We have an opening with a firm that builds MIG/MAG packages (power source, wire feeder, torch) for shipyards and steel fabricators. They want to add a small magnetic welding carriage to the set: four-wheel drive, no track, carrying one torch along a fillet seam and finding its own way along the upright plate. Figure on 400 a year. It should cost us no more than about €1,500 to build, with €15,000 at most for tooling.

One welder carries it to the job in one hand, so 8 kg, and no more than 300 mm along the seam over everything, because they work between stiffeners. It has to take 3 kg of torch and hose, pull 150 N of hose drag on flat plate and hold a set speed up to 1.1 m/min. It should cling to thick plate with at least 350 N, let go with no more than 80 N from one hand, and survive 150 N on whatever releases it. Torch necks run from 16 to 25 mm and get swapped without tools. The welder needs 45 mm of fine adjustment both up-down and in-out, a work angle of 30 to 60 degrees and 10 degrees of lead either way. Second passes happen, so whatever guides it mustn't ride on a bead with 12 mm legs. The torch has to be insulated from the carriage, and if the carriage stops, the arc stops.

Power comes from their 24 V unit, 35 W for us. IP21, with spatter and grinding dust all day. Their plugs are MIL-DTL-5015 shell 14S, three-pole for supply and two-pole for the trigger; leave a place for a third, since a weaving version may follow. We have our own milling, turning, sheet metal and assembly, and the usual outside people for castings, forgings, extrusions, mouldings, gears, plating and electronics.

## Design

**What the hose, the hand and the torch ask for**

On 60 mm wheels, 150 N of pull needs 150 × 0.03 = 4.5 N·m, and 1.1 m/min is 5.8 rpm. The torch is a 30 N load. It can hang at x = 168 mm from the carriage's middle, which is 103 mm outside the middle of the seam-side tyres, so it tips with about 3.1 N·m. A hand on the magnet release brings 150 N. The 8 kg limit makes the frame aluminium, and the 300 mm limit keeps the torch beside the carriage instead of beyond its end.

The handle plate is 6061-T6 too. In steel its 0.098 litres would weigh 0.098 × (7.85 − 2.7) = 0.5 kg more, and the carriage would stand at 8.0 kg with nothing to spare. Lifted by the far end of the grip, the plate's 34 × 10 mm neck sees 80 × 102 / 567 = 14 MPa, which is little for it.

**Clinging to the plate and letting go**

An electromagnet would eat into the 35 W and drop its hold when a plug comes out. I use four NdFeB blocks, 25 × 25 × 15 mm, under a steel yoke. They ride 5.2 mm above the plate, over a belly plate thinned to 0.8 mm, with 4 mm of ground clearance. I estimate 410 N on thick plate. That resists tipping with 410 × 0.0645 = 26 N·m.

A bronze cam on a cross shaft lifts the yoke by 14 mm, which leaves an estimated 31 N. The cam's flank starts gently, because the pull is greatest at the start. The lever is 70 mm long and swings 104 degrees. It ends 5 degrees past dead centre, and two disc springs brake it so that it stays there when carried.

With 150 N at the tip, the 8 mm root sees 150 × 61 / 51 = 180 MPa, which C45 bears. The stops bear 11 and 13 mm out along their arm and take up to 10.5 / 0.0112 = 940 N, on hardened 6 mm dowels.

**One motor for four wheels**

The gear motor is 122 mm long and the chassis room 88 mm wide, so the motor lies along the travel. It gives 4.6 N·m at 9.1 rpm. A 30-tooth pinion on a 42-tooth gear makes that 6.4 N·m, about 6 after losses, at 6.5 rpm: 200 N and 1,220 mm/min. The worm holds the carriage, so there is no brake.

At the current limit the pull is 6.8 / 0.03 = 227 N. At a friction of 0.5 the tyres grip with (410 + 74) × 0.5 = 242 N, only 7% more, and on two estimates. So it is not shown that a blocked carriage on thick plate stalls, which the controller can see, instead of spinning its wheels.

The second axle could be driven through an idler gear, but that would sit where the magnet's cross shaft runs. A 6.35 mm roller chain passes round the shaft. If the second axle did all the work, the chain would carry 6.8 / 0.0193 = 352 N, about a tenth of its breaking load. A laminate shoe takes up slack.

At the limit the teeth push with 6.8 / 0.021 / cos 20° = 345 N. A gear motor of this size bears about 80 N across its shaft, so the pinion runs in its own 17 × 26 × 5 bearing. The teeth stand 9 mm outboard of it, and 3.1 N·m still reaches the motor shaft. Even 80 N at the tip of the 23 mm shaft would be only 1.8 N·m, so this overloads it. The pinion needs a second bearing outboard of its teeth, whose room has to be worked out, and then an endurance test.

**Finding the way along the upright**

Two slotted bars, 182 mm apart, carry brass rollers that run on the upright. Each slides 75 mm and locks with a wing screw. Setting the leading bar 4 mm shorter turns the carriage 1.3 degrees into the upright, so it steers itself without a seam sensor. The roller brackets rise until the rollers run about 16 mm above the plate, over a finished bead.

**Aiming the torch**

Slides on top of the control box would cover the panel, so a cranked riser carries them at one end. In each, the brass saddle runs on two 8 mm rods and an M8 screw. An 80 mm channel less a 30 mm saddle leaves 50 mm of travel. The screw's lead angle is about 3 degrees, so it holds its place. The build cost decides that both slides share one saddle and use the same channel, end plates, screw and knob.

A 16 mm brass rod in a slit clamp sets the work angle. If the hose pulls 150 mm from the rod, the clamp must hold 30 × 0.15 = 4.5 N·m; I expect about 8 N·m from its lever. The torch sits in a 90 degree vee under a hinged jaw, closed by a swing bolt and a thumb wheel. A laminate bush and a 2 mm liner separate jaws and carriage. The jaws turn 16 degrees either way before they meet the liner.

**Castings, bar and sheet at 400 a year**

Milling the chassis from solid starts with 110 × 170 × 57 mm, or 2.9 kg, and cuts about 2 kg away. A die for pressure casting would use up the tooling money. Sand casting in A356 needs only patterns and cores. It asks for 1 degree of draft and stock on the milled faces. The chassis side walls are 11 mm at the foot, to hold the 8 mm wide axle bearings.

The panel, the motor bracket and the roller brackets are laser-cut, and the brackets bent. Slide channels, jaws and clamps are milled from 6061-T6; axles, screws and rollers are turned. The tyres are NBR vulcanised onto turned hubs, the one moulding tool. A brass sheet shields the seam-side wheels, since spatter does not stick to it.

Gear motor, chain, sprockets, bearings, magnets, guide rods, switches, connectors and grip are bought.

**Panel, plugs and leads**

One board under the panel holds regulator, motor bridge, display and torch relay. Centring the direction switch cuts the 24 V to bridge and relay together. If the wheels are blocked, the encoder stands still and the controller ends travel and arc. The two connectors sit on a lower deck beside a blanked third hole of the same size. Three 30 mm flanges need 90 mm, and a box 88 mm wide would leave the third place only a smaller connector. So the box is 95 mm wide at its foot, which its draft brings to 93 mm at the deck. Plugs of 2, 4, 6 and 11 poles cannot be swapped on the board. Two clips keep the supply and trigger leads away from gears and chain.

**Assembly and service**

Lifter bushes and stops go in first, then the axles, passed through gear and sprockets from the seam side, then chain and wheels. Lifter, magnet and belly plate follow. The motor comes as a unit with its bracket and pinion and drops in from above. Then come cover, panel, handle, guide bars, riser and slides, and last the torch holder. For service, the panel tilts up on slack leads and the belly plate comes off with six screws.

**Against the brief**

- **Speed and pull:** speed met, 1,220 mm/min against 1,100. The drive gives 200 N of pull; the tyres' grip is to be tested along with the magnet.
- **Hold and release:** to be tested. I estimate 410 N on thick plate and 61 N at the lever. Thin plate will hold less.
- **150 N on the lever:** to be tested. The sum above leaves margin in the lever; the dowels' bending and their pressure on the cast wall have still to be worked out.
- **Mass:** to be tested. I work it out at 7.5 kg. The 0.5 kg left has to cover heavy castings and all the parts still to be added.
- **Length:** met, 272 mm with the torch rod pushed fully in. The moved grip may add 300 − 272 = 28 mm at most.
- **3 kg torch:** to be tested at the friction clamps.
- **Necks of 16 to 25 mm, changed without tools:** met. A 25 mm neck touches the vee 25 × 0.707 = 17.7 mm apart, inside its 19 mm mouth; a 16 mm one still holds the jaw's seat 0.6 mm off its shut place. The thumb wheel is turned by hand.
- **Fine adjustment:** met, 50 mm on each slide against 45.
- **Angles:** lead met, 16 degrees either way against 10. The work angle is missed in part: below about 40 degrees, with the slides low and drawn back, a straight torch meets the control box, and near 60 degrees a long one can meet the hand grip. The L-plate needs a longer leg that holds the rod farther out, the guide bars as much more reach, and the grip a place clear of the torch; all three have to be worked out with their longest torch, and add mass and tipping.
- **12 mm bead:** met, with the rollers raised: 16 − 12 = 4 mm clear of the leg.
- **Insulation:** to be tested with grinding dust. There are 2 mm of laminate between the metals, but only 2 mm of air at the bush's slit.
- **Arc stop:** met at the switch; for a blocked carriage to be tested on thick plate, and missed where the hold is weaker. Below 227 / 0.5 − 74 = 380 N of hold the wheels spin and the arc burns on, so one guide roller needs a rotation sensor that ends both when it stands. Its place at the roller, and its lead along a bar that slides, have to be worked out.
- **Supply:** to be tested. At the current limit it draws 24 × 1.43 = 34 W, close to the 35 W allowed.
- **Plugs and third place:** met, with three equal places for shell 14S, one of them blanked.
- **IP21:** to be tested.
- **Build cost and tooling:** not costed. Prices for 400 a year have to be set against €1,500 each, and patterns, cores and tyre mould against €15,000, before release.

The slides are not yet fit for spatter and grinding dust all day. Their channels are open, so both can get in; they need covers that let the saddle move, and brushing out until then.

There is no emergency stop; the carriage is stopped with the direction switch. A latching stop button must cut the 24 V to bridge and relay; its room has still to be checked, as the board lies only 14 mm under the panel.

The model that follows still lacks the stop button, the roller sensor, the pinion's second bearing, the slide covers, the longer leg and guide bars, and the moved grip. They must be in before release, with a new sum of the mass, held to 8 kg.

design.py (build123d, millimetres) builds the pieces and their assembly, and ends with product, the parts list, where each made piece names the folder of its shop programs. Its other words: bodies: what moves as one, the first standing still; joins: how the copies of a body hold; joints: a tree, each at 0 in the pose drawn; stops: copies that meet at the end of a range; couples: gears, screws, belts and cables; followers: pushed along until they touch; rolls: how it runs on the floor; springs: their two ends; cables: drawn only; order: each copy with the way it comes from, and how far; show: about six seconds of the product at work; along: threaded on before the wire is fixed; in_place: wound, tied or threaded where it sits; yearly: how many are made in a year; spec: the ratings, loads, sizes and flows of such a product; turn: leaves its place by turning; drives: what moves each axis; tools: tool points with their payload. Part 1 of 3:

FILE: design.py
"""Four-wheel-drive magnetic welding carriage: x points to the seam, y along the travel, z up."""
import functools
import math

from build123d import *


# ---- threads and holes
PITCH = {3: 0.5, 4: 0.7, 5: 0.8, 6: 1, 8: 1.25, 10: 1.5}
CLEAR = {3: 3.4, 4: 4.5, 5: 5.5, 6: 6.6, 10: 10.5}
HEAD = {3: 5.5, 4: 7, 5: 8.5, 6: 10}  # ISO 4762
COUNTERBORE = {3: 6, 4: 8, 5: 9.5}
SUNK_HEAD = 2.24  # ISO 10642 head, in thread diameters
LEAD_IN = 0.5
RUN = 0.03  # play of a running fit, off the shaft
TIGHT = 0.04  # interference of a press fit, on the shaft
SEAT = 0.02  # what an N7 seat is under the size of its bearing or dowel
DRAFT, CAST_R = 1, 2

# ---- chassis and cover
CHASSIS_W, CHASSIS_L, CHASSIS_R = 110, 170, 4
CHASSIS_Z0, CHASSIS_Z1 = 4, 61
SIDE_X, END_Y = CHASSIS_W / 2, CHASSIS_L / 2
ROOM_W, ROOM_L, ROOM_R = 88, 140, 4  # at the bottom
PAD_X, PAD_W, PAD_Y = 5.5, 22, {-1: 65, 1: 63}  # pads under the motor bracket
BELLY_W, BELLY_L, BELLY_T, BELLY_SKIN, BELLY_PLAY = 100, 158, 3, 0.8, 0.5
BELLY_SCREWS = [(x, y) for x in (-30, 0, 30) for y in (-74.5, 74.5)]
COVER_SCREWS = [(x, y) for x in (-51, 51) for y in (-80, 80)]
END_HOLE_X, END_HOLE_Z = (-10, 16, 42), (37, 52)
RISER_HOLES = [(x, z) for x in END_HOLE_X[:2] for z in END_HOLE_Z]
HANDLE_HOLES = [(x, z) for x in END_HOLE_X[1:] for z in END_HOLE_Z]
SPARE_HOLE = (END_HOLE_X[0], END_HOLE_Z[1])
GASKET_T, GASKET_WINDOW = 1.5, (90, 157, -1)  # window: width, length, middle in y
SHIM_D, SHIM_T = 6, 1  # the cover bears on four shim rings and squeezes the gasket by a third
COVER_Z, COVER_L, FLANGE_T, COVER_STOCK = CHASSIS_Z1 + SHIM_T, CHASSIS_L - 1, 4, 2
BOX_X0, BOX_X1, BOX_Y0, BOX_Y1, BOX_R = -47.5, 47.5, -84, 81, 4  # at the foot of the box
BOX_WALL, BOX_TOP, DECK_Z, STEP_Y = 4, 123, 118, -51.5
RIM_Z, DECK_UNDER = 118, 112  # undersides of the rim and the connector deck
OPENING = (-39, 39, -45, 71)  # under the panel
PANEL_X, PANEL_Y, PANEL_W, PANEL_L, PANEL_T = 0, 13.75, 92, 129.5, 2
PANEL_SCREWS = [(PANEL_X + i * (PANEL_W / 2 - 4), PANEL_Y + j * (PANEL_L / 2 - 4)) for i in (-1, 1) for j in (-1, 1)]
WINDOW_AT, WINDOW_W, WINDOW_L, WINDOW_LIP = (24, 20.5), 17, 23, 2
POT_AT, MODE_AT, DIRECTION_AT = (-14, 14), (-16, -29), (21, -29)
LUG_PITCH, LUG_DROP = 9.5, 26  # the toggles' solder lugs
SOCKET_X, SOCKET_Y, SOCKET_FLANGE, SOCKET_HOLES, SOCKET_T = (-30.2, 0), -67, 30, 23, 2.5  # MIL-DTL-5015 shell 14S
SOCKET_THREAD, SOCKET_H, SOCKET_REAR = 22.2, 16.5, 19  # 7/8-20 UNEF
CAP_D, CAP_H, CAP_Z = 26, 13, 6.5
BLANK_X, BLANK_T = 30.2, 2  # the place of the oscillator's connector, a third 14S
SOCKET_SCREWS = [(x + i * SOCKET_HOLES / 2, SOCKET_Y + j * SOCKET_HOLES / 2) for x in SOCKET_X for j in (-1, 1) for i in (-1, 1)]
BLANK_SCREWS = [(BLANK_X + i * SOCKET_HOLES / 2, SOCKET_Y + j * SOCKET_HOLES / 2) for j in (-1, 1) for i in (-1, 1)]
RATING_L, RATING_H, RATING_T, RATING_Z, RIVET_D = 94, 46, 0.5, 91, 2
RATING_RIVETS = [(i * (RATING_L / 2 - 3), j * (RATING_H / 2 - 3)) for i in (-1, 1) for j in (-1, 1)]
CLIP_Y, CLIP_Z, CLIP_BASE, CLIP_BORE, CLIP_W = (5, -46), 98, (12, 14, 1.5), 4.5, 8  # two clips hold the leads on the box's wall, clear of gears and chain
CLIP_AXIS = CLIP_BASE[2] + CLIP_BORE / 2

# ---- control board
BOARD_AT, BOARD_W, BOARD_L, BOARD_R, BOARD_T, BOARD_DROP = (3.5, 33), 67, 68, 4, 1.6, 14
BOARD_Z = BOX_TOP - BOARD_DROP - BOARD_T
BOARD_HOLES = [(i * (BOARD_W / 2 - BOARD_R), j * (BOARD_L / 2 - BOARD_R)) for i in (-1, 1) for j in (-1, 1)]
XH_PITCH, XH_H, XH_PLUG = 2.5, 7, 9.8  # JST XH headers under the board
HEADERS = {"supply": (2, -25, 12), "trigger": (4, 17.5, -30), "motor": (6, -1, -4), "controls": (11, -11, -29)}  # poles, x, y; no two plugs are alike

# ---- travel drive
WHEEL_D, WHEEL_W, HUB_D, HUB_BOSS, HUB_GAP = 60, 17, 48, 16, 1
HUB_L = WHEEL_W + HUB_GAP
SPOKES, SPOKE_W, SPOKE_R0, SPOKE_R1 = 3, 8, 11, 20.5
WHEEL_WASHER_D, WHEEL_WASHER_T = 16, 3
AXLE_Z, AXLE_D, AXLE_END_D, AXLE_END_L, AXLE_THREAD = WHEEL_D / 2, 12, 10, 14.5, 10
AXLE_BODY, AXLE_COLLAR, HUB_CLEAR = 14, 17, 0.5  # the hubs bear on the bearings' inner rings and stay clear of the axle's step
BEARING_D, BEARING_W, BEARING_SHOULDER, BEARING_FLOAT = 28, 8, 24, 0.1  # 6001-2RS
BEARING_X, STEP_X = SIDE_X - BEARING_W, SIDE_X - HUB_CLEAR
SEAT_X = BEARING_X - 1  # where the lever side's bearing seat begins
CHAIN_PITCH, CHAIN_ROLLER, CHAIN_PLATE, CHAIN_LINKS, SPROCKET_TEETH = 6.35, 3.3, 6, 48, 19  # ISO 606 04C
WHEELBASE = math.floor((CHAIN_LINKS - SPROCKET_TEETH) / 2 * CHAIN_PITCH)  # a little short, so that no chain is too tight
AXLE_Y = WHEELBASE / 2
SPROCKET_R = CHAIN_PITCH / 2 / math.sin(math.pi / SPROCKET_TEETH)
CHAIN_X, SPROCKET_T, SPROCKET_L, SPROCKET_HUB = -38, 2.8, 13, 22
SPACER_L, SPACER_BORE = CHAIN_X - SPROCKET_T / 2 + BEARING_X, AXLE_D + 0.1
SHOULDER_X = CHAIN_X - SPROCKET_T / 2 + SPROCKET_L
SHOE_X, SHOE_L, SHOE_Z0, SHOE_CROWN, SHOE_WEB, SHOE_T, SHOE_RAIL = -46.5, 54, 28.5, 2, 6.5, 12.5, (34, 41)  # lifts the chain's upper run; its rail's length and underside
SHOE_SCREWS, SHOE_LIFT = [(-23, 40), (23, 40)], 8  # behind the wheels; the slots take up 1.5 of chain
SHOE_SEAT_L, SHOE_SEAT_Z = SHOE_L + 13, SHOE_Z0 - 0.5
MODULE, GEAR_TEETH, PINION_TEETH, BACKLASH = 1, 42, 30, 0.15
GEAR_X, GEAR_W, GEAR_L, GEAR_HUB, PINION_W = 42, 9, 19, 24, 10  # outer face and widths
GEAR_SCREW, SPROCKET_SCREW, HUB_SCREW, GEAR_SCREW_L = 14.5, 6, (3, 4), 3  # set screws on the keys: their places and size
MOTOR_Z = AXLE_Z + MODULE * (GEAR_TEETH + PINION_TEETH) / 2
MOTOR_X, MOTOR_SHAFT, MOTOR_OUT, MOTOR_KEY = 19, 8, 23, (2, 16, 13)  # mounting face and shaft
GEARBOX_L, GEARBOX_W, GEARBOX_H, GEARBOX_END, CAN_D, CAN_L, ENCODER_L = 58, 40, 33, 18, 31.5, 52, 12
MOTOR_HOLES = [(y, z) for y in (-13, 35) for z in (-15, 15)]  # from the output shaft
ENCODER_Y = -AXLE_Y - GEARBOX_END + GEARBOX_L + CAN_L + ENCODER_L / 2
BRACKET_T, FOOT_W, FOOT_END, FOOT_Y = 3, 11, -6, (-72.5, 69.5)  # motor bracket
FOOT_SCREWS = [(x, y) for y in FOOT_Y for x in (0, 11)]
SUPPORT_BORE, SUPPORT_D, SUPPORT_W = 17, 26, 5  # 6803-2RS C3 on the pinion's hub: it takes the tooth force off the gear motor's shaft
SUPPORT_T, SUPPORT_SHOULDER, SUPPORT_SINK = 9, 24, 5  # its plate, under the motor's four screws
PINION_HUB, PINION_COLLAR = SUPPORT_BORE + 0.01, 19  # ground to k6; the collar meets the inner ring only
PINION_SEAT = GEAR_X - MOTOR_X - BRACKET_T - SUPPORT_T  # from the pinion's outer face to its bearing
GEAR_KEY, SPROCKET_KEY = (5, 16, GEAR_X - GEAR_L / 2), (4, 10, CHAIN_X + 5)  # DIN 6885 width, length, place
WHEEL_KEY = (3, 10, SIDE_X + 7.5)
KEY_SEAT, KEY_WAY = {2: 1.2, 3: 1.8, 4: 2.5, 5: 3}, {2: 1, 3: 1.4, 4: 1.8, 5: 2.3}

# ---- magnet and lifter
LIFTER_Z, LIFTER_D, LIFTER_X1, LIFTER_THREAD = 20, 10, 75.5, 14
LIFTER_BUSH_D, LIFTER_BUSH_L, LIFTER_FLANGE_D, LIFTER_FLANGE_T = 14, 10, 19, 1.5
FLANGE_X = SIDE_X + LIFTER_FLANGE_T
# the lever's friction brake: a nut squeezes two disc springs with 500 N, which gives 0.7 N m, 10 N at the lever's tip
DISC_D, DISC_BORE, DISC_T, DISC_FREE, DISC_SQUEEZE, BRAKE_WASHER_T = 20, 10.2, 0.8, 1.35, 0.25, 2  # DIN 2093 B 20
DISCS_X = FLANGE_X + BRAKE_WASHER_T + DISC_FREE - DISC_SQUEEZE
BRAKE_NUT_X = 2 * DISCS_X - FLANGE_X
LEVER_ANGLE, LEVER_X, LEVER_L, LEVER_ROOT, LEVER_TIP = 38, -84, 70, 8, 13
LEVER_SWING = 180 - 2 * LEVER_ANGLE
LEVER_HUB_D, LEVER_HUB_L = 18, 35
LEVER_SEAT = 12.5  # the arm is pressed so deep into the hub
LIFTER_X0 = -FLANGE_X - LEVER_HUB_L
CAM_BASE, CAM_NOSE, CAM_THROW, CAM_W, CAM_HUB_D, CAM_HUB_L, CAM_PAST = 7.5, 3, 18.6, 10, 14, 8, 5
CAM_TURN = 90 - CAM_PAST - LEVER_ANGLE  # from the lever to the nose
CAM_PIN_X = CAM_W / 2 + CAM_HUB_L / 2
MAGNET_LIFT = CAM_THROW * math.cos(math.radians(CAM_PAST)) + CAM_NOSE - CAM_BASE
MAGNET_A, MAGNET_H, MAGNET_GAP = 25, 15, 5.2  # 410 N on thick plate, 31 N when lifted by 14
YOKE_W, YOKE_L, YOKE_H, YOKE_EARS, YOKE_LIP = 63, 66, 11, (76, 10, 32), 1.5  # ears: length over both, width at tip and root
TUNNEL_W, CAM_POCKET_W = 12, 13
YOKE_Z = MAGNET_GAP + MAGNET_H
TUNNEL_H = LIFTER_Z + CAM_BASE - YOKE_Z
MAGNETS = [(i * (YOKE_W - MAGNET_A) / 2, j * (YOKE_L - MAGNET_A) / 2) for i in (-1, 1) for j in (-1, 1)]
NORTH, SOUTH = [[(x, y) for x, y in MAGNETS if x * y * way > 0] for way in (1, -1)]  # like poles lie on a diagonal
MARK_D, MARK_OFF = 3, 7  # a drilled mark in the seat of each north magnet
YOKE_PIN_D, YOKE_PIN_L, YOKE_PIN_Y, YOKE_PIN_THREAD, YOKE_BUSH_D, YOKE_BUSH_L = 8, 37, 30, 6.5, 12, 20
STOP_X, STOP_R, STOP_D, STOP_L, BUFFER_D, BUFFER_L = 38, 15, 6, 20, 12, 8  # dowels, and a buffer on the one that the magnets pull the lever to
STOP_ARM_T, STOP_ARM_W, STOP_ARM_L, STOP_HUB_D = 8, 8, 19, 17
CROSS_PIN = 3  # spring pins through cam and stop arm, both square to the lever
STOP_ANGLES = [math.radians(LEVER_ANGLE) - math.asin((d + STOP_ARM_W) / 2 / STOP_R) for d in (STOP_D, BUFFER_D)]
STOPS = [(j * STOP_R * math.cos(angle), LIFTER_Z + STOP_R * math.sin(angle)) for j, angle in zip((1, -1), STOP_ANGLES)]

# ---- wheel guard and heat shield
GUARD_W, GUARD_R0, GUARD_R1, GUARD_Z0, GUARD_WEB_Z = 22, 31.5, 35, 12, 32
SHIELD_T, SHIELD_Z0, SHIELD_CORNER = 2, 6, 20
GUARD_SCREWS = [(-13, 53), (13, 53), (0, 39)]

# ---- guide arms
ARM_Z, ARM_H, ARM_T, ARM_X0, ARM_L = 17, 16, 12, 5, 202
ARM_SLOT, ARM_KICK, POST_L, POST_W, POST_TOP, POST_SCREW = (8, 135), 3, 14, 20, 31, 26
POST_EDGE, POST_THREAD = 3, 9.5
TICKS, TICK_STEP, TICK_X, TICK_DEPTH = 23, 5, 55, 0.3
RAIL_L, RAIL_H, RAIL_BACK, RAIL_LIP, RAIL_SCREWS = 108, 21, 3, 3, (14, 27)
EYE_X, EYE_COLLAR, WING_X = -47, 8, 40
ARM_Y = END_Y + ARM_T / 2
ROLLER_BRACKET_T, ROLLER_BRACKET_W, ROLLER_BRACKET_H, ROLLER_FOOT, ROLLER_FOOT_Z = 4, 28, 47, 35, 11
ROLLER_SLOT, ROLLER_CORNERS = (19, 39), (6, 10)  # raised, the roller runs 16 above the plate, clear of the fillet
HOOD_T, HOOD_X0, HOOD_X1, HOOD_X2, HOOD_W, HOOD_H, HOOD_NOSE = 1.5, 8.5, 30, 37, 33, 13, 16
ROLLER_X, ROLLER_D, ROLLER_W, ROLLER_PIN_D, ROLLER_PIN_HEAD = 26, 26, 8, 8, 12
DRIVER_SLOT = (1.2, 1.2)  # width and depth, in the roller pin's head: a screwdriver holds the pin while its nut is turned

# ---- handle
HANDLE_T, HANDLE_X0, HANDLE_X1, HANDLE_Z0, HANDLE_NECK, HANDLE_SHOULDER = 10, 7, 59, 30, 34, (118, 140)
GRIP_X, GRIP_Z, GRIP_D, GRIP_L, GRIP_RIBS, GRIP_BORE = HANDLE_X1 - HANDLE_NECK / 2, 260, 28, 102, 8, 19.4
CORE_D, CORE_L = 20, 90

# ---- slides (along x, knob at +x, open toward +z, gib at +y)
SLIDE_L, SLIDE_W, SLIDE_T, SLIDE_FLOOR, SLIDE_AXIS, SLIDE_EDGE, END_T = 80, 56, 19, 5, 11, 1, 9
SADDLE_L, SADDLE_W, SADDLE_PLAY, SADDLE_OFFSET = 30, 32.8, 0.3, 12
GIB_T, GIB_H, GIB_DIMPLE, GIB_SCREWS, GIB_Z = 2, 12, 0.8, (-30, 0, 30), 9.5
GIB_Y = SADDLE_W / 2 + 0.05
GUIDE_D, GUIDE_Y, GUIDE_SEAT = 8, 10.5, 4
END_THREAD, GIB_SEAT = 7.5, 4.2
END_SCREWS = [(y, z) for y in (-23.3, 23.3) for z in (4.7, 14.3)]
BACK_SCREWS = [(x, y) for x in (-10.5, -31.5) for y in (-14, 14)]
LEAD_D, JOURNAL_D, FOOT_JOURNAL, KNOB_SHOULDER, LEAD_TIP = 8, 6, 5, 28, 46.5
BUSH_D, BUSH_L = 10, 6
THRUST_D, THRUST_BORE, THRUST_T = 17, 6.2, 2
KNOB_D, KNOB_L, KNOB_HEAD, KNOB_STEM, KNOB_EDGE, CUP_D, CUP_FLOOR_D, CUP_DEPTH = 41, 43, 19, 17, 3, 32, 20, 13
FLUTES, FLUTE_R, FLUTE_DEPTH, KNOB_SCREW = 10, 4, 1.5, 12
KNOB_BORE, END_PLAY = 19, 0.1  # the knob is screwed down its stud to this play, and the dome nut locks it
KNOB_SEAT = END_T + THRUST_T + END_PLAY
LIFT_X, LIFT_Z, SLIDE_JOINT_Y, CROSS_Z = 3, 183, 89.5, 171
LIFT_BACK, CROSS_BACK = SLIDE_JOINT_Y + SLIDE_T + 0.5, SLIDE_JOINT_Y - SLIDE_T - 0.5
CROSS_X = LIFT_X + SADDLE_OFFSET
STROKE = SLIDE_L - SADDLE_L
RISER_T, RISER_Z0, RISER_Z1, RISER_KNEES = 10, 30, 181, (66, 100)

# ---- torch holder
PLATE_T, PLATE_X0, PLATE_X1, PLATE_EDGE = 12, 8.5, 104, 0.8
LEG_TOP_X, LEG_X0, LEG_X1, LEG_Z = 74.5, 83, 124, 95
PLATE_GROOVES = [((11, 178), (96, 178)), ((86, 153), (97.5, 97.5))]
GROOVE_DEPTH = 0.8
ROD_X, ROD_Z, ROD_Y, ROD_D, ROD_L, ROD_SPIGOT = 143, 88, 28, 16, 85, 12
CLAMP_TILT, CLAMP_BACK, CLAMP_NOSE, CLAMP_H, CLAMP_T, CLAMP_STUD, SLIT = 30, 63, 22, 28, 24, 14, 1.5
CLAMP_SCREWS = [(-55, -7), (-43, 8), (-34, -4)]
WORK_ANGLE = 38
# the torch clamp: x runs on from the rod, y along the swing bolt, z along the torch
HOLDER_W, HOLDER_T, HOLDER_TOP, HOLDER_SEAT, HOLDER_BOTTOM, HOLDER_L, HOLDER_CORNER = 24, 8, 12, -20, -38, 62, 17
TORCH_X, STEM_D, STEM_L, INSULATOR_D, INSULATOR_FLANGE, INSULATOR_T = 34, 10, 19, 14, 20, 1.5
LINER_T, LINER_OVER = 2, 1  # the liner covers the bracket toward the jaws, and all their stops are on it
LINER_X, LINER_Y = HOLDER_T + LINER_T, HOLDER_SEAT + LINER_T
PINCH_AT = (52, -29)
JAW_W, JAW_X0, JAW_X1, JAW_FACE, JAW_VEE, JAW_BACK, JAW_TAIL = 22, LINER_X + 2.2, 63, 2.5, 12, 17, 9
HINGE_R, HINGE_PIN, LUG_W = 4.5, 4, 8
HINGE_AT = (JAW_X0 + HINGE_R, 7)
# takes torch necks of 16 to 25: the seat presses each into the 90 degree vee within 27 degrees of its middle
JAW_SEAT_AT, JAW_SEAT_R, JAW_FLANK, JAW_FLANK_L, JAW_OPEN = (29.5, -5.5), 13.5, 20, 7, 63
BOLT_AT, BOLT_D, BOLT_L, BOLT_THREAD, BOLT_TAIL, BOLT_PIN, BOLT_SLOT, BOLT_LEAN, BOLT_SWING = (55, -9), 6, 62, 42, 4, 3, 6.4, 15, 124
BALL_D, BALL_BORE, SOCKET_MOUTH = 12, 6.2, 10  # the spring seat is a half ball in a countersink of the jaw, so that the bolt is only pulled
SPRING_D, SPRING_WIRE, SPRING_COILS, SPRING_FITTED, SPRING_FREE = 11.5, 1.2, 4, 11.5, 17  # slack with the wheel backed off, so that the bolt swings over the tail on a 25 neck
THUMB_D, THUMB_T, THUMB_HUB_D, THUMB_HUB_L = 43, 6, 20, 8
THUMB_NOSE_D, THUMB_NOSE_L = 8.6, 10  # inside the spring; screwed home, it clamps the jaw solidly

UP, DOWN = (Align.CENTER, Align.CENTER, Align.MIN), (Align.CENTER, Align.CENTER, Align.MAX)
PX, NX, PY, NY, PZ, NZ = (1, 0, 0), (-1, 0, 0), (0, 1, 0), (0, -1, 0), (0, 0, 1), (0, 0, -1)


def facing(point, normal, x_dir=None):
    """A place whose z axis is the normal."""
    return Location(Plane(origin=point, x_dir=x_dir or (PY if abs(normal[0]) > 0.9 else PX), z_dir=normal))


def polar(r, angle):
    return r * math.cos(math.radians(angle)), r * math.sin(math.radians(angle))


def hole(d, depth, lead=0):
    Cylinder(d / 2, depth, align=DOWN, mode=Mode.SUBTRACT)
    if lead:
        Cone(d / 2, d / 2 + lead, lead, align=DOWN, mode=Mode.SUBTRACT)


def tapped(d, depth):
    """A blind thread with its core hole."""
    hole(d, depth)
    hole(d - PITCH[d], depth + 2 * PITCH[d])


def reamed(d, depth):
    """A blind reamed seat with its pilot hole."""
    hole(d, depth, 0.3)
    hole(d - 0.2, depth + 0.6)


def counterbored(d, depth, sink):
    hole(CLEAR[d], depth)
    hole(COUNTERBORE[d], sink)


def countersunk(d, depth):
    hole(CLEAR[d], depth, (SUNK_HEAD * d - CLEAR[d]) / 2)


def turned(*outline):
    """Revolves an outline of (radius, z) corners about z; a third number chamfers that corner."""
    with BuildSketch(Plane.XZ) as section:
        Polygon(*[corner[:2] for corner in outline], align=None)
        for r, z, *edge in outline:
            if edge:
                chamfer(section.vertices().sort_by_distance((r, z, 0))[0], edge[0])
    revolve(section.sketch, Axis.Z)


def round_corners(sketch, radius, *corners):
    for x, y in corners:
        fillet(sketch.vertices().sort_by_distance((x, y, 0))[0], radius)


def vee_groove(start, end, z, depth):
    """A 90 degree groove in a face that looks along +z, with the cutter's cone at each end."""
    with BuildSketch(Plane.XY.offset(z)) as mouth:
        SlotCenterPoint((Vector(start) + Vector(end)) / 2, end, 2 * depth)
    extrude(mouth.sketch, amount=depth - 0.03, dir=NZ, taper=45, mode=Mode.SUBTRACT)


def keyway(bore, key, length):
    Box(bore / 2 + KEY_WAY[key], key, length, align=(Align.MIN, Align.CENTER, Align.MIN), mode=Mode.SUBTRACT)


def key_seat(d, key, length, place):
    with BuildSketch(Plane((d / 2 - KEY_SEAT[key], 0, place), x_dir=PZ, z_dir=PX)) as seat:
        SlotOverall(length, key)
    extrude(seat.sketch, amount=key, mode=Mode.SUBTRACT)


def involute_teeth(teeth):
    """The outline of a 20 degree spur gear, a tooth on +x."""
    pitch_r, pressure = MODULE * teeth / 2, math.radians(20)
    base, root, tip = pitch_r * math.cos(pressure), pitch_r - 1.25 * MODULE, pitch_r + MODULE
    involute = lambda a: math.tan(a) - a
    half = lambda r: math.degrees((math.pi * MODULE / 2 - BACKLASH) / 2 / pitch_r + involute(pressure) - involute(math.acos(min(base / r, 1))))
    start = max(base, root)
    middle = (start + tip) / 2
    with BuildSketch() as outline:
        with BuildLine():
            for k in range(teeth):
                at = 360 * k / teeth
                for side in (-1, 1):
                    ThreePointArc(*[polar(r, at + side * half(r)) for r in (start, middle, tip)])
                    if root < start:
                        Line(polar(root, at + side * half(start)), polar(start, at + side * half(start)))
                ThreePointArc(polar(tip, at - half(tip)), polar(tip, at), polar(tip, at + half(tip)))
                ThreePointArc(polar(root, at + half(start)), polar(root, at + 180 / teeth), polar(root, at + 360 / teeth - half(start)))
        make_face()
    return outline.sketch


# ======== body

def chassis_room():
    """The cast room inside the chassis, at its bottom."""
    with BuildSketch(Plane.XY.offset(CHASSIS_Z0)) as room:
        Rectangle(ROOM_W, ROOM_L)
        for j in (-1, 1):
            Polygon(*[(PAD_X + x, j * y) for x, y in ((-PAD_W / 2, PAD_Y[j]), (PAD_W / 2, PAD_Y[j]), (PAD_W / 2 + 5, ROOM_L / 2), (-PAD_W / 2 - 5, ROOM_L / 2))][::j], align=None, mode=Mode.SUBTRACT)
        fillet(room.vertices(), ROOM_R)
    return room.sketch


def make_chassis():
    with BuildPart() as chassis:
        with BuildSketch(Plane.XY.offset(CHASSIS_Z0)):
            RectangleRounded(CHASSIS_W, CHASSIS_L, CHASSIS_R)
        extrude(amount=CHASSIS_Z1 - CHASSIS_Z0)
        extrude(chassis_room(), amount=CHASSIS_Z1, taper=-DRAFT, mode=Mode.SUBTRACT)
        with BuildSketch(Plane.XY.offset(CHASSIS_Z0)):  # rebate for the belly plate
            RectangleRounded(BELLY_W + 2 * BELLY_PLAY, BELLY_L + 2 * BELLY_PLAY, 6 + BELLY_PLAY)
        extrude(amount=BELLY_T, mode=Mode.SUBTRACT)
        with Locations((0, END_Y, ARM_Z), (0, -END_Y, ARM_Z)):  # grooves for the rails
            Box(CHASSIS_W, 2 * RAIL_BACK, RAIL_H + 0.1, mode=Mode.SUBTRACT)
        with Locations(*[facing((i * SIDE_X, y, AXLE_Z), (i, 0, 0)) for i in (-1, 1) for y in (-AXLE_Y, AXLE_Y)]):  # seats for 6001 bearings
            hole(BEARING_D - SEAT, BEARING_W + BEARING_FLOAT, LEAD_IN)
            hole(BEARING_SHOULDER, 12)
        with BuildSketch(Plane.XY.offset(SHOE_SEAT_Z)):  # milled seat of the chain shoe
            with Locations((SHOE_X, 0)):
                RectangleRounded(20, SHOE_SEAT_L, 6.2, align=(Align.MIN, Align.CENTER))
        extrude(amount=CHASSIS_Z1, mode=Mode.SUBTRACT)
        with Locations(*[facing((-SIDE_X, y, z), NX) for y, z in SHOE_SCREWS]):
            countersunk(3, SIDE_X + SHOE_X)
        with Locations(*[facing((i * SIDE_X, 0, LIFTER_Z), (i, 0, 0)) for i in (-1, 1)]):
            hole(LIFTER_BUSH_D, 12, LEAD_IN)
        with Locations(*[facing((SIDE_X, y, z), PX) for y, z in STOPS]):
            hole(STOP_D - SEAT, 12, 0.3)
        with Locations(*[facing((SIDE_X, y, z), PX) for y, z in GUARD_SCREWS]):
            hole(4, 12)
        with Locations(*[facing((x, END_Y, z), PY) for x, z in RISER_HOLES], *[facing((x, -END_Y, z), NY) for x, z in [*HANDLE_HOLES, SPARE_HOLE]]):
            tapped(5, 9.5)
        for j in (-1, 1):
            floor = j * (END_Y - RAIL_BACK)
            with Locations(facing((EYE_X, floor, ARM_Z), (0, j, 0))):
                tapped(6, 12)
            with Locations(facing((WING_X, floor, ARM_Z), (0, j, 0))):
                hole(6, 15)
            with Locations(*[facing((x, floor, ARM_Z), (0, j, 0)) for x in RAIL_SCREWS]):
                tapped(3, 6.5)
        for d, places in ((3, COVER_SCREWS), (4, FOOT_SCREWS)):
            with Locations(*[(x, y, CHASSIS_Z1) for x, y in places]):
                tapped(d, 8.5)
        with Locations(*[facing((x, y, CHASSIS_Z0 + BELLY_T), NZ) for x, y in BELLY_SCREWS]):
            tapped(3, 6)
    return chassis.part


def make_belly_plate():
    with BuildPart() as plate:
        with BuildSketch():
            RectangleRounded(BELLY_W, BELLY_L, 6)
        extrude(amount=BELLY_T)
        with BuildSketch(Plane.XY.offset(BELLY_SKIN)):  # the magnets sink into these pockets
            with Locations(*MAGNETS):
                RectangleRounded(MAGNET_A + 3, MAGNET_A + 3, 3.5)
            with Locations((CHAIN_X - 0.3, 0)):
                RectangleRounded(9, WHEELBASE + 20, 3.5)
        extrude(amount=BELLY_T, mode=Mode.SUBTRACT)
        with Locations(*[facing((x, y, 0), NZ) for x, y in [*BELLY_SCREWS, (0, -YOKE_PIN_Y), (0, YOKE_PIN_Y)]]):
            countersunk(3, BELLY_T)
    return plate.part


def make_gasket():
    with BuildPart() as gasket:
        with BuildSketch():
            RectangleRounded(CHASSIS_W, COVER_L, CHASSIS_R)
            with Locations((0, GASKET_WINDOW[2])):
                RectangleRounded(*GASKET_WINDOW[:2], 8, mode=Mode.SUBTRACT)
            with Locations(*COVER_SCREWS):
                Circle(SHIM_D / 2, mode=Mode.SUBTRACT)
        extrude(amount=GASKET_T)
    return gasket.part


def box_outline(inset, z):
    with BuildSketch(Plane.XY.offset(z)) as outline:
        with Locations(((BOX_X0 + BOX_X1) / 2, (BOX_Y0 + BOX_Y1) / 2)):
            RectangleRounded(BOX_X1 - BOX_X0 - 2 * inset, BOX_Y1 - BOX_Y0 - 2 * inset, BOX_R)
    return outline.sketch


def cover_room():
    """The cored room of the control box, with a boss in it for each of the two panel screws at the slide end."""
    with BuildPart() as room:
        extrude(box_outline(BOX_WALL, COVER_Z), amount=RIM_Z - COVER_Z, taper=DRAFT)
        fillet(room.edges().group_by(Axis.Z)[-1], CAST_R)
        with Locations((0, OPENING[2] + 3, DECK_UNDER - CAST_R)):
            Box(CHASSIS_W, 50, 20, align=(Align.CENTER, Align.MAX, Align.MIN), mode=Mode.SUBTRACT)
        with BuildPart() as under_deck:
            extrude(box_outline(BOX_WALL, COVER_Z), amount=DECK_UNDER - COVER_Z, taper=DRAFT)
            fillet(under_deck.edges().group_by(Axis.Z)[-1], CAST_R)
        with Locations(*[(x, y, DECK_UNDER) for x, y in PANEL_SCREWS if y > 0]):
            Cone(5, 5.5, 10, align=UP, mode=Mode.SUBTRACT)
    return room.part


def rating_place():
    """The middle of the rating plate, on the box's drafted wall."""
    lean = math.radians(DRAFT)
    return facing((BOX_X0 + (RATING_Z - COVER_Z - FLANGE_T) * math.tan(lean), 0, RATING_Z), (-math.cos(lean), 0, math.sin(lean)), NY)


def cover_casting():
    """Flange and box, blended into each other, with stock on the faces that are milled."""
    stock = COVER_STOCK
    with BuildPart() as casting:
        with BuildSketch(Plane.XY.offset(COVER_Z - stock)):
            RectangleRounded(CHASSIS_W + 2 * stock, COVER_L + 2 * stock, CHASSIS_R + stock)
        extrude(amount=FLANGE_T + stock, taper=DRAFT)
        extrude(box_outline(0, COVER_Z + FLANGE_T), amount=BOX_TOP + stock - COVER_Z - FLANGE_T, taper=DRAFT)
        fillet(casting.faces().filter_by(Axis.Z).sort_by(Axis.Z)[1].inner_wires()[0].edges(), CAST_R)
    return casting.part


def make_cover():
    with BuildPart() as cover:
        add(cover_casting())
        with BuildSketch(Plane.XY.offset(COVER_Z)):
            RectangleRounded(CHASSIS_W, COVER_L, CHASSIS_R)
        extrude(amount=BOX_TOP - COVER_Z, mode=Mode.INTERSECT)
        with Locations((0, STEP_Y, DECK_Z)):  # the connector deck
            Box(CHASSIS_W, 50, 20, align=(Align.CENTER, Align.MAX, Align.MIN), mode=Mode.SUBTRACT)
        add(cover_room(), mode=Mode.SUBTRACT)
        with BuildSketch(Plane.XY.offset(DECK_UNDER)):
            with Locations(((OPENING[0] + OPENING[1]) / 2, (OPENING[2] + OPENING[3]) / 2)):
                RectangleRounded(OPENING[1] - OPENING[0], OPENING[3] - OPENING[2], 7)
        extrude(amount=20, mode=Mode.SUBTRACT)
        with Locations(*[(x, y, COVER_Z + FLANGE_T) for x, y in COVER_SCREWS]):
            countersunk(3, FLANGE_T)
            Cylinder(3 * SUNK_HEAD / 2, CAST_R, align=UP, mode=Mode.SUBTRACT)
        with Locations(*[(x, y, BOX_TOP) for x, y in PANEL_SCREWS]):
            tapped(4, 7.5)
        with Locations(*[(x, SOCKET_Y, DECK_Z) for x in (*SOCKET_X, BLANK_X)]):
            hole(SOCKET_REAR + 0.5, DECK_Z - DECK_UNDER + CAST_R)
        with Locations(*[(x, y, DECK_Z) for x, y in SOCKET_SCREWS + BLANK_SCREWS]):
            tapped(3, 7)
        with Locations(*[rating_place() * Pos(x, y) for x, y in RATING_RIVETS]):
            hole(RIVET_D, BOX_WALL + 1)
    return cover.part


def make_panel():
    with BuildPart() as panel:
        with BuildSketch():
            with Locations((PANEL_X, PANEL_Y)):
                RectangleRounded(PANEL_W, PANEL_L, 3)
            with Locations(WINDOW_AT):
                RectangleRounded(WINDOW_W, WINDOW_L, 2, mode=Mode.SUBTRACT)
            for d, places in ((CLEAR[4], PANEL_SCREWS), (12.2, (MODE_AT, DIRECTION_AT)), (7.3, (POT_AT,))):
                with Locations(*places):
                    Circle(d / 2, mode=Mode.SUBTRACT)
        extrude(amount=PANEL_T)
    return panel.part


def make_window():
    with BuildPart() as window:
        with BuildSketch():
            RectangleRounded(WINDOW_W - 0.3, WINDOW_L - 0.3, 1.9)
        extrude(amount=PANEL_T)
        with BuildSketch():  # glued lip behind the panel
            RectangleRounded(WINDOW_W + 2 * WINDOW_LIP, WINDOW_L + 2 * WINDOW_LIP, 2)
        extrude(amount=-1.5)
    return window.part


def make_blank_plate():
    with BuildPart() as plate:
        with BuildSketch():
            RectangleRounded(SOCKET_FLANGE, SOCKET_FLANGE, 3)
            with GridLocations(SOCKET_HOLES, SOCKET_HOLES, 2, 2):
                Circle(1.6, mode=Mode.SUBTRACT)
        extrude(amount=BLANK_T)
    return plate.part


def make_rating_plate():
    with BuildPart() as plate:
        with BuildSketch():
            RectangleRounded(RATING_L, RATING_H, 2)
            with Locations(*RATING_RIVETS):
                Circle(RIVET_D / 2 + 0.15, mode=Mode.SUBTRACT)
        extrude(amount=RATING_T)
    return plate.part


def make_control_board():
    with BuildPart() as board:
        with BuildSketch():
            RectangleRounded(BOARD_W, BOARD_L, BOARD_R)
            with Locations(*BOARD_HOLES):
                Circle(1.6, mode=Mode.SUBTRACT)
        extrude(amount=BOARD_T)
    return board.part


def make_wheel_guard():
    """Seen from the seam: x along the travel, y up."""
    with BuildPart() as guard:
        with BuildSketch() as arch:
            with Locations((0, AXLE_Z)):
                SlotCenterToCenter(WHEELBASE, 2 * GUARD_R1)
                Rectangle(WHEELBASE + 2 * GUARD_R1, AXLE_Z - GUARD_Z0, align=(Align.CENTER, Align.MAX))
            with Locations((-AXLE_Y, AXLE_Z), (AXLE_Y, AXLE_Z)):
                Circle(GUARD_R0, mode=Mode.SUBTRACT)
            with Locations((0, AXLE_Z)):
                Rectangle(WHEELBASE + 2 * GUARD_R0, WHEEL_D, align=(Align.CENTER, Align.MAX), mode=Mode.SUBTRACT)
            with Locations((0, GUARD_WEB_Z)):
                Rectangle(WHEELBASE, WHEEL_D, align=(Align.CENTER, Align.MAX), mode=Mode.SUBTRACT)
            with Locations((0, GUARD_Z0)):
                Rectangle(2 * CHASSIS_L, WHEEL_D, align=(Align.CENTER, Align.MAX), mode=Mode.SUBTRACT)
            with Locations(*GUARD_SCREWS):
                Circle(CLEAR[4] / 2, mode=Mode.SUBTRACT)
        extrude(amount=GUARD_W)
    return guard.part


def make_heat_shield():
    with BuildPart() as shield:
        with BuildSketch() as outline:
            with Locations((0, SHIELD_Z0)):
                Rectangle(WHEELBASE + 2 * GUARD_R1, AXLE_Z + GUARD_R1 - SHIELD_Z0, align=(Align.CENTER, Align.MIN))
            chamfer(outline.vertices().group_by(Axis.Y)[-1], SHIELD_CORNER)
            fillet(outline.vertices(), 2)
            with Locations(*GUARD_SCREWS):
                Circle(CLEAR[4] / 2, mode=Mode.SUBTRACT)
        extrude(amount=SHIELD_T)
    return shield.part


# ======== travel drive

def axle_blank(stock=0):
    """The turned axle, with so much a side on the seats that are ground."""
    seat, slip, body = [d / 2 + stock for d in (AXLE_D, AXLE_D - RUN, AXLE_BODY - RUN)]
    collar, end, tip = AXLE_COLLAR / 2, (AXLE_END_D - 0.02) / 2, SIDE_X + AXLE_END_L
    with BuildPart() as blank:
        turned((0, -tip), (end, -tip, LEAD_IN), (end, -STEP_X), (seat, -STEP_X, 0.3 + stock), (seat, -SEAT_X), (slip, -SEAT_X), (slip, SHOULDER_X), (body, SHOULDER_X), (body, GEAR_X),
               (collar, GEAR_X), (collar, BEARING_X), (seat, BEARING_X), (seat, STEP_X, 0.3 + stock), (end, STEP_X), (end, tip, LEAD_IN), (0, tip))
    return blank.part


def make_axle():
    """Goes in from the seam side: the gear stops on the collar, the sprocket on the shoulder. Each wheel screw clamps hub and inner ring against these."""
    tip = SIDE_X + AXLE_END_L
    with BuildPart() as axle:
        add(axle_blank())
        with Locations((0, 0, tip), facing((0, 0, -tip), NZ)):
            tapped(4, AXLE_THREAD)
        key_seat(AXLE_BODY, *GEAR_KEY)
        key_seat(AXLE_D, *SPROCKET_KEY)
        for side in (-1, 1):
            key_seat(AXLE_END_D, *WHEEL_KEY[:2], side * WHEEL_KEY[2])
    return axle.part


def make_axle_spacer():
    """Between the sprocket and the inner ring of the bearing beside it."""
    bore = SPACER_BORE / 2
    with BuildPart() as spacer:
        turned((bore, 0, 0.3), (AXLE_COLLAR / 2, 0), (AXLE_COLLAR / 2, SPACER_L), (bore, SPACER_L, 0.3))
    return spacer.part


def make_chain_shoe():
    """Lies on the chassis wall with z = 0: x along the travel, y up."""
    top, half = AXLE_Z + SPROCKET_R - CHAIN_PLATE / 2, SHOE_L / 2
    with BuildPart() as shoe:
        with BuildSketch():
            with BuildLine():
                Polyline((-half, top - SHOE_CROWN), (-half, SHOE_Z0), (half, SHOE_Z0), (half, top - SHOE_CROWN))
                ThreePointArc((half, top - SHOE_CROWN), (0, top), (-half, top - SHOE_CROWN))
            make_face()
            with Locations(*[(y, z - SHOE_LIFT / 2) for y, z in SHOE_SCREWS]):
                SlotCenterToCenter(SHOE_LIFT, CLEAR[3], rotation=90, mode=Mode.SUBTRACT)
        extrude(amount=SHOE_T)
        with BuildSketch(Plane.XY.offset(SHOE_WEB)):  # only the rail under the chain keeps the full thickness
            Rectangle(2 * SHOE_L, 4 * top)
            with Locations((0, SHOE_RAIL[1])):
                Rectangle(SHOE_RAIL[0], top, align=(Align.CENTER, Align.MIN), mode=Mode.SUBTRACT)
        extrude(amount=SHOE_T, mode=Mode.SUBTRACT)
    return shoe.part


def make_wheel_hub():
    bore, recess = AXLE_END_D / 2, HUB_L - WHEEL_WASHER_T
    with BuildPart() as hub:
        turned((bore, 0, LEAD_IN), (HUB_BOSS / 2, 0), (HUB_BOSS / 2, HUB_GAP), (HUB_D / 2, HUB_GAP), (HUB_D / 2, HUB_L), (WHEEL_WASHER_D / 2, HUB_L), (WHEEL_WASHER_D / 2, recess), (bore, recess))
        with BuildSketch() as windows:
            Circle(SPOKE_R1)
            Circle(SPOKE_R0, mode=Mode.SUBTRACT)
            with PolarLocations(SPOKE_R1, SPOKES):
                Rectangle(2 * SPOKE_R1, SPOKE_W, mode=Mode.SUBTRACT)
            fillet(windows.vertices(), 3.5)
        extrude(amount=HUB_L, mode=Mode.SUBTRACT)
        keyway(AXLE_END_D, WHEEL_KEY[0], HUB_L)
    return hub.part


def make_tyre():
    with BuildPart() as tyre:
        turned((HUB_D / 2, HUB_GAP), (WHEEL_D / 2, HUB_GAP, 0.8), (WHEEL_D / 2, HUB_L, 0.8), (HUB_D / 2, HUB_L))
    return tyre.part


def make_wheel_washer():
    with BuildPart() as washer:
        turned((0, 0), (WHEEL_WASHER_D / 2 - 0.1, 0), (WHEEL_WASHER_D / 2 - 0.1, WHEEL_WASHER_T, 0.3), (0, WHEEL_WASHER_T))
        with Locations((0, 0, WHEEL_WASHER_T)):
            countersunk(4, WHEEL_WASHER_T)
    return washer.part


def gear_blank(teeth, width, hub, bore):
    """A gear before its teeth are cut: outer face at z = 0, hub toward +z."""
    tip = MODULE * (teeth + 2) / 2
    with BuildPart() as blank:
        turned((bore / 2, 0, LEAD_IN), (tip, 0), (tip, width), (hub / 2, width), (hub / 2, GEAR_L, LEAD_IN), (bore / 2, GEAR_L, LEAD_IN))
        with Locations(facing((hub / 2, 0, GEAR_SCREW), PX)):
            hole(HUB_SCREW[0], hub / 2)
    return blank.part


def make_axle_gear():
    with BuildPart() as gear:
        extrude(involute_teeth(GEAR_TEETH), amount=GEAR_L)
        add(gear_blank(GEAR_TEETH, GEAR_W, GEAR_HUB, AXLE_BODY), mode=Mode.INTERSECT)
        keyway(AXLE_BODY, GEAR_KEY[0], GEAR_L)
    return gear.part


def pinion_blank(stock=0):
    """The pinion before its teeth are cut, with so much a side on the hub, which is ground."""
    tip, collar, hub, bore = MODULE * (PINION_TEETH + 2) / 2, PINION_COLLAR / 2, PINION_HUB / 2 + stock, MOTOR_SHAFT / 2
    with BuildPart() as blank:
        turned((bore, 0, LEAD_IN), (tip, 0), (tip, PINION_W), (collar, PINION_W), (collar, PINION_SEAT), (hub, PINION_SEAT), (hub, GEAR_L, LEAD_IN + stock), (bore, GEAR_L, LEAD_IN))
    return blank.part


def make_pinion():
    """Its bearing carries and locates it; the gear motor's shaft slides into it and drives it by the key."""
    with BuildPart() as pinion:
        extrude(involute_teeth(PINION_TEETH), amount=GEAR_L)
        add(pinion_blank(), mode=Mode.INTERSECT)
        keyway(MOTOR_SHAFT, MOTOR_KEY[0], GEAR_L)
    return pinion.part


def make_bearing_plate():
    """Lies on the motor bracket with z = 0, about the gear motor's shaft."""
    with BuildPart() as plate:
        with BuildSketch():
            with Locations((GEARBOX_L / 2 - GEARBOX_END, 0)):
                RectangleRounded(GEARBOX_L, GEARBOX_W, 3)
        extrude(amount=SUPPORT_T)
        with Locations((0, 0, SUPPORT_T)):  # seat for a 6803 bearing
            hole(SUPPORT_D - SEAT, SUPPORT_W, LEAD_IN)
            hole(SUPPORT_SHOULDER, SUPPORT_T)
            with Locations(*MOTOR_HOLES):
                counterbored(4, SUPPORT_T, SUPPORT_SINK)
    return plate.part


def bracket_web():
    """The flat web of the motor bracket, down to where its feet bend: x along the travel, y up."""
    top, bend = MOTOR_Z + GEARBOX_W / 2, CHASSIS_Z1 + 2 * BRACKET_T
    near, far = FOOT_Y[0] + FOOT_W / 2, FOOT_Y[1] - FOOT_W / 2
    low, relief, box_end = MOTOR_Z - GEARBOX_W / 2, bend + BRACKET_T, -AXLE_Y + GEARBOX_L - GEARBOX_END
    with BuildSketch() as web:
        Polygon((near - FOOT_W, bend), (near, bend), (near, relief), (near + BRACKET_T, relief), (near + BRACKET_T, low), (box_end + 2, low), (far - BRACKET_T, CHASSIS_Z1),
                (far - BRACKET_T, relief), (far, relief), (far, bend), (far + FOOT_W, bend), (far + FOOT_W, top), (near - FOOT_W, top), align=None)
        round_corners(web, 1.4, (near, relief), (near + BRACKET_T, relief), (far - BRACKET_T, relief), (far, relief))
        round_corners(web, 3, (near + BRACKET_T, low), (far + FOOT_W, top), (near - FOOT_W, top))
        with Locations((-AXLE_Y, MOTOR_Z)):
            Circle(6.6, mode=Mode.SUBTRACT)  # pilot of the gear motor
            with Locations(*MOTOR_HOLES):
                Circle(CLEAR[4] / 2, mode=Mode.SUBTRACT)
    return web.sketch


def make_motor_bracket():
    t = BRACKET_T
    with BuildPart() as bracket:
        extrude(Plane.YZ.offset(MOTOR_X) * bracket_web(), amount=t, dir=PX)
        for y in FOOT_Y:
            with BuildSketch(Plane.XZ.offset(-y)):
                with Locations((MOTOR_X - t, CHASSIS_Z1 + 2 * t)):
                    Circle(2 * t)
                    Circle(t, mode=Mode.SUBTRACT)
                    Rectangle(2 * t, 2 * t, align=(Align.MIN, Align.MAX), mode=Mode.INTERSECT)
                with Locations((FOOT_END, CHASSIS_Z1)):
                    Rectangle(MOTOR_X - t - FOOT_END, t, align=(Align.MIN, Align.MIN))
            extrude(amount=FOOT_W / 2, both=True)
        with Locations(*[(x, y, CHASSIS_Z1 + t) for x, y in FOOT_SCREWS]):
            hole(CLEAR[4], t)
    return bracket.part


# ======== magnet lifter

def lifter_blank(d):
    """Shaft and lever hub in one, along z as it lies along x in the carriage."""
    r, hub, stud, root = d / 2, LEVER_HUB_D / 2, LIFTER_D / 2, LIFTER_X1 - LIFTER_THREAD
    with BuildPart() as shaft:
        turned((0, LIFTER_X0), (hub, LIFTER_X0), (hub, -FLANGE_X, LEAD_IN), (r, -FLANGE_X), (r, root - 1), (stud, root), (stud, LIFTER_X1, 1), (0, LIFTER_X1))
        fillet(shaft.edges().filter_by(GeomType.CIRCLE).group_by(Axis.Z)[0], 3)
    return shaft.part


def make_lifter_shaft():
    """The lever points along +x."""
    with BuildPart() as shaft:
        add(lifter_blank(LIFTER_D - RUN))
        with Locations(facing((LEVER_HUB_D / 2, 0, LEVER_X), PX)):
            hole(LEVER_ROOT, LEVER_SEAT + 0.5)
            hole(LEVER_ROOT - 0.2, LEVER_SEAT + 1.1)
        with Locations(*[facing((0, LIFTER_D / 2, z), PY) for z in (CAM_PIN_X, STOP_X)]):
            hole(CROSS_PIN, LIFTER_D)
    return shaft.part


def stop_arm_outline():
    """The arm points along +x, as the lever does."""
    with BuildSketch() as outline:
        Circle(STOP_HUB_D / 2)
        Rectangle(STOP_ARM_L, STOP_ARM_W, align=(Align.MIN, Align.CENTER))
        fillet(outline.vertices().filter_by(lambda v: abs(v.Y) > 1), 1.5)
    return outline.sketch


def make_stop_arm():
    with BuildPart() as arm:
        extrude(stop_arm_outline(), amount=STOP_ARM_T)
        with Locations((0, 0, STOP_ARM_T)):
            hole(LIFTER_D, STOP_ARM_T, LEAD_IN)
        with Locations(facing((0, STOP_HUB_D / 2, STOP_ARM_T / 2), PY)):
            hole(CROSS_PIN, STOP_HUB_D)
    return arm.part


def cam_pin_place():
    """The axis of the cam's cross pin, in the cam."""
    return facing((0, 0, CAM_PIN_X), (*polar(1, 90 - CAM_TURN), 0), PZ)


def make_cam():
    """The nose points along +x. Each flank is an arc that leaves the base circle where the yoke rests with the magnet on, so that the lift starts gently."""
    span, drop = LEVER_SWING - CAM_PAST, CAM_BASE - CAM_NOSE
    offset = (CAM_THROW ** 2 - drop ** 2) / (2 * (drop - CAM_THROW * math.cos(math.radians(span))))
    centre, nose, foot = -Vector(polar(offset, span)), Vector(CAM_THROW, 0), Vector(polar(CAM_BASE, span))
    head = nose + (nose - centre).normalized() * CAM_NOSE
    with BuildPart() as cam:
        with BuildSketch():
            with BuildLine():
                flank = RadiusArc(foot, head, offset + CAM_BASE)
                mirror(flank, Plane.XZ)
                ThreePointArc(head, (CAM_THROW + CAM_NOSE, 0), (head.X, -head.Y))
                ThreePointArc(foot, (-CAM_BASE, 0), (foot.X, -foot.Y))
            make_face()
        extrude(amount=CAM_W / 2, both=True)
        Cylinder(CAM_HUB_D / 2, CAM_W / 2 + CAM_HUB_L, align=UP)
        with Locations((0, 0, CAM_W / 2 + CAM_HUB_L)):
            hole(LIFTER_D, CAM_W + CAM_HUB_L, LEAD_IN)
        with Locations(facing((0, 0, -CAM_W / 2), NZ)):
            hole(LIFTER_D, 1, LEAD_IN)
        with Locations(cam_pin_place() * Pos(0, 0, CAM_HUB_D / 2)):
            hole(CROSS_PIN, CAM_HUB_D)
    return cam.part


def make_lever_arm():
    """z = 0 lies on the lifter shaft's axis."""
    shank, end = (LEVER_ROOT + TIGHT) / 2, LEVER_HUB_D / 2 - LEVER_SEAT
    with BuildPart() as arm:
        with BuildSketch(Plane.XZ):
            with BuildLine():
                Polyline((LEVER_TIP / 2, LEVER_L), (shank, LEVER_HUB_D / 2 + 1), (shank, end + LEAD_IN), (shank - LEAD_IN, end), (0, end), (0, LEVER_L + LEVER_TIP / 2))
                ThreePointArc((0, LEVER_L + LEVER_TIP / 2), Vector(0, LEVER_L) + Vector(polar(LEVER_TIP / 2, 45)), (LEVER_TIP / 2, LEVER_L))
            make_face()
        revolve(axis=Axis.Z)
    return arm.part

def make_yoke():
    """The magnets sit under z = 0, each squared by a lip beside the tunnel."""
    ear, tip, root = [size / 2 for size in YOKE_EARS]
    between = YOKE_L - 2 * MAGNET_A
    half = [(YOKE_W / 2, YOKE_L / 2), (root, YOKE_L / 2), (tip, ear), (-tip, ear), (-root, YOKE_L / 2), (-YOKE_W / 2, YOKE_L / 2)]
    with BuildPart() as yoke:
        with BuildSketch() as outline:
            Polygon(*half, *[(-x, -y) for x, y in half], align=None)
            fillet(outline.vertices().filter_by(lambda v: abs(v.X) < YOKE_W / 2), 6.5)
            fillet(outline.vertices().filter_by(lambda v: abs(v.X) > YOKE_W / 2 - 1), 2)
        extrude(amount=YOKE_H)
        Box(YOKE_W, between - 0.2, YOKE_LIP, align=DOWN)
        with BuildSketch(Plane.XY.offset(-YOKE_LIP)):  # room for the shaft, the cam's hub and its nose; the roof rides on the cam
            Rectangle(YOKE_W + 20, TUNNEL_W)
            RectangleRounded(CAM_W + 2 * CAM_HUB_L + 8, between + 1, 4.2)
            RectangleRounded(CAM_POCKET_W, CAM_THROW + CAM_NOSE + 1.4, 4.2, align=(Align.CENTER, Align.MAX))
        extrude(amount=YOKE_LIP + TUNNEL_H, mode=Mode.SUBTRACT)
        with Locations(*[facing((0, y, 0), NZ) for y in (-YOKE_PIN_Y, YOKE_PIN_Y)]):
            hole(YOKE_BUSH_D, YOKE_H, 0.3)
        with Locations(*[facing((x, y, 0), NZ) for x, y in MAGNETS]):
            tapped(4, 6.5)
        with Locations(*[facing((x + math.copysign(MARK_OFF, x), y, 0), NZ) for x, y in NORTH]):
            hole(MARK_D, 1)
    return yoke.part


def make_yoke_pin():
    r = YOKE_PIN_D / 2 - 0.05
    with BuildPart() as pin:
        turned((0, 0), (r, 0), (r, YOKE_PIN_L, 0.8), (0, YOKE_PIN_L))
        with Locations(facing((0, 0, 0), NZ)):
            tapped(3, YOKE_PIN_THREAD)
    return pin.part


# ======== guide arms

def make_rail():
    """The arm's inner face slides on z = 0."""
    with BuildPart() as rail:
        with Locations((0, 0, -RAIL_BACK)):
            Box(RAIL_L, RAIL_H, RAIL_BACK + RAIL_LIP, align=UP)
        Box(RAIL_L, ARM_H + 0.2, RAIL_LIP, align=UP, mode=Mode.SUBTRACT)
        with Locations((EYE_X, 0), (WING_X, 0)):
            hole(CLEAR[6], RAIL_BACK)
        with Locations(*[(x, 0) for x in RAIL_SCREWS]):
            countersunk(3, RAIL_BACK)
    return rail.part


def arm_ticks():
    """Start and end of each tick of the scale: 5 mm apart, each second one long."""
    return [((TICK_X + k * TICK_STEP, -reach), (TICK_X + k * TICK_STEP, reach)) for k in range(TICKS) for reach in [2.5 if k % 2 else 5]]


def make_guide_arm():
    h, post = ARM_H / 2, ARM_L - POST_L
    with BuildPart() as arm:
        with BuildSketch(Plane.XZ) as side:
            Polygon((0, -h), (post - 25, -h), (post, ARM_KICK - h), (ARM_L, ARM_KICK - h), (ARM_L, POST_TOP), (post + POST_EDGE, POST_TOP), (post, POST_TOP - POST_EDGE), (post, h + ARM_KICK), (post - 16, h), (0, h), align=None)
            round_corners(side, 4.2, (post, h + ARM_KICK), (post - 16, h))
            with Locations((sum(ARM_SLOT) / 2, 0)):
                SlotCenterToCenter(ARM_SLOT[1] - ARM_SLOT[0], CLEAR[6], mode=Mode.SUBTRACT)
        extrude(amount=POST_W / 2, both=True)
        with Locations((post, -ARM_T / 2, 0), (post, ARM_T / 2 + POST_W, 0)):  # only the post keeps the full width
            Box(ARM_L, POST_W, 4 * POST_TOP, align=(Align.MAX, Align.MAX, Align.CENTER), mode=Mode.SUBTRACT)
        with Locations(facing((ARM_L, 0, POST_SCREW), PX)):
            tapped(5, POST_THREAD)
        for start, end in arm_ticks():
            vee_groove(start, end, h, TICK_DEPTH)
    return arm.part


def make_roller_bracket():
    """Its back lies on x = 0, the underside of its foot on z = 0."""
    t = ROLLER_BRACKET_T
    with BuildPart() as bracket:
        with BuildSketch(Plane.XZ) as side:
            Polygon((0, 0), (ROLLER_FOOT, 0), (ROLLER_FOOT, t), (t, t), (t, ROLLER_BRACKET_H), (0, ROLLER_BRACKET_H), align=None)
            round_corners(side, t, (t, t))
            round_corners(side, 2 * t, (0, 0))
        extrude(amount=ROLLER_BRACKET_W / 2, both=True)
        fillet(bracket.edges().filter_by(Axis.X).group_by(Axis.Z)[-1], ROLLER_CORNERS[0])
        fillet(bracket.edges().filter_by(Axis.Z).group_by(Axis.X)[-1], ROLLER_CORNERS[1])
        with BuildSketch(Plane.YZ):
            with Locations((0, sum(ROLLER_SLOT) / 2)):
                SlotCenterToCenter(ROLLER_SLOT[1] - ROLLER_SLOT[0], CLEAR[5], rotation=90)
        extrude(amount=t, mode=Mode.SUBTRACT)
        with Locations((ROLLER_X, 0, t)):
            hole(CLEAR[5], t)
    return bracket.part


def make_roller_hood():
    """Lies on the bracket's foot with z = 0."""
    t, flat = HOOD_T, HOOD_W / 2 - 2 * HOOD_T
    with BuildPart() as hood:
        with BuildSketch(Plane.YZ.offset(HOOD_X0)) as section:
            with Locations((0, t)):
                Rectangle(HOOD_W, HOOD_H, align=(Align.CENTER, Align.MAX))
            Rectangle(HOOD_W - 2 * t, HOOD_H, align=(Align.CENTER, Align.MAX), mode=Mode.SUBTRACT)
            round_corners(section, 2 * t, (-HOOD_W / 2, t), (HOOD_W / 2, t))
            round_corners(section, t, (t - HOOD_W / 2, 0), (HOOD_W / 2 - t, 0))
        extrude(amount=HOOD_X1 - HOOD_X0)
        with BuildSketch():
            Polygon((HOOD_X1, -flat), (HOOD_X2, -HOOD_NOSE / 2), (HOOD_X2, HOOD_NOSE / 2), (HOOD_X1, flat), align=None)
        extrude(amount=t)
        with Locations((ROLLER_X, 0, t)):
            hole(CLEAR[5], t)
    return hood.part


def make_roller():
    """The hollow at z = 0 takes the pin's head."""
    bore, hollow = ROLLER_PIN_D / 2, ROLLER_PIN_HEAD / 2 + 0.5
    with BuildPart() as roller:
        turned((hollow, 0), (ROLLER_D / 2, 0, 1), (ROLLER_D / 2, ROLLER_W, 1), (bore, ROLLER_W, 0.3), (bore, 2), (hollow, 2))
    return roller.part


def make_roller_pin():
    """Its shoulder bears under the bracket's foot at z = 0."""
    r, low = ROLLER_PIN_D / 2 - RUN, 1.6 - ROLLER_W
    with BuildPart() as pin:
        turned((0, low - 2), (ROLLER_PIN_HEAD / 2, low - 2), (ROLLER_PIN_HEAD / 2, low), (r, low), (r, 0, 0.3), (2.5, 0), (2.5, 11.5, LEAD_IN), (0, 11.5))
        with Locations((0, 0, low - 2)):
            Box(ROLLER_PIN_HEAD + 1, *DRIVER_SLOT, align=UP, mode=Mode.SUBTRACT)
    return pin.part


# ======== handle

def handle_outline():
    neck = HANDLE_X1 - HANDLE_NECK
    with BuildSketch() as outline:
        Polygon((HANDLE_X0, HANDLE_Z0), (HANDLE_X1, HANDLE_Z0), (HANDLE_X1, GRIP_Z), (neck, GRIP_Z), (neck, HANDLE_SHOULDER[1]), (HANDLE_X0, HANDLE_SHOULDER[0]), align=None)
        round_corners(outline, 10, (neck, HANDLE_SHOULDER[1]), (HANDLE_X0, HANDLE_SHOULDER[0]))
        round_corners(outline, 3, (HANDLE_X0, HANDLE_Z0), (HANDLE_X1, HANDLE_Z0))
        with Locations((GRIP_X, GRIP_Z)):
            Circle(HANDLE_NECK / 2)
            Circle(CLEAR[10] / 2, mode=Mode.SUBTRACT)
    return outline.sketch


def make_handle_plate():
    with BuildPart() as plate:
        extrude(handle_outline(), amount=HANDLE_T)
        with Locations(*[(x, z, HANDLE_T) for x, z in HANDLE_HOLES]):
            counterbored(5, HANDLE_T, 5.5)
    return plate.part


def make_grip_core():
    """Its shoulder bears on the handle plate at z = 0."""
    tip = HANDLE_T + 2 + 10
    with BuildPart() as core:
        turned((0, -CORE_L), (CORE_D / 2, -CORE_L, 1.5), (CORE_D / 2, 0, LEAD_IN), (5, 0), (5, tip, 1), (0, tip))
    return core.part
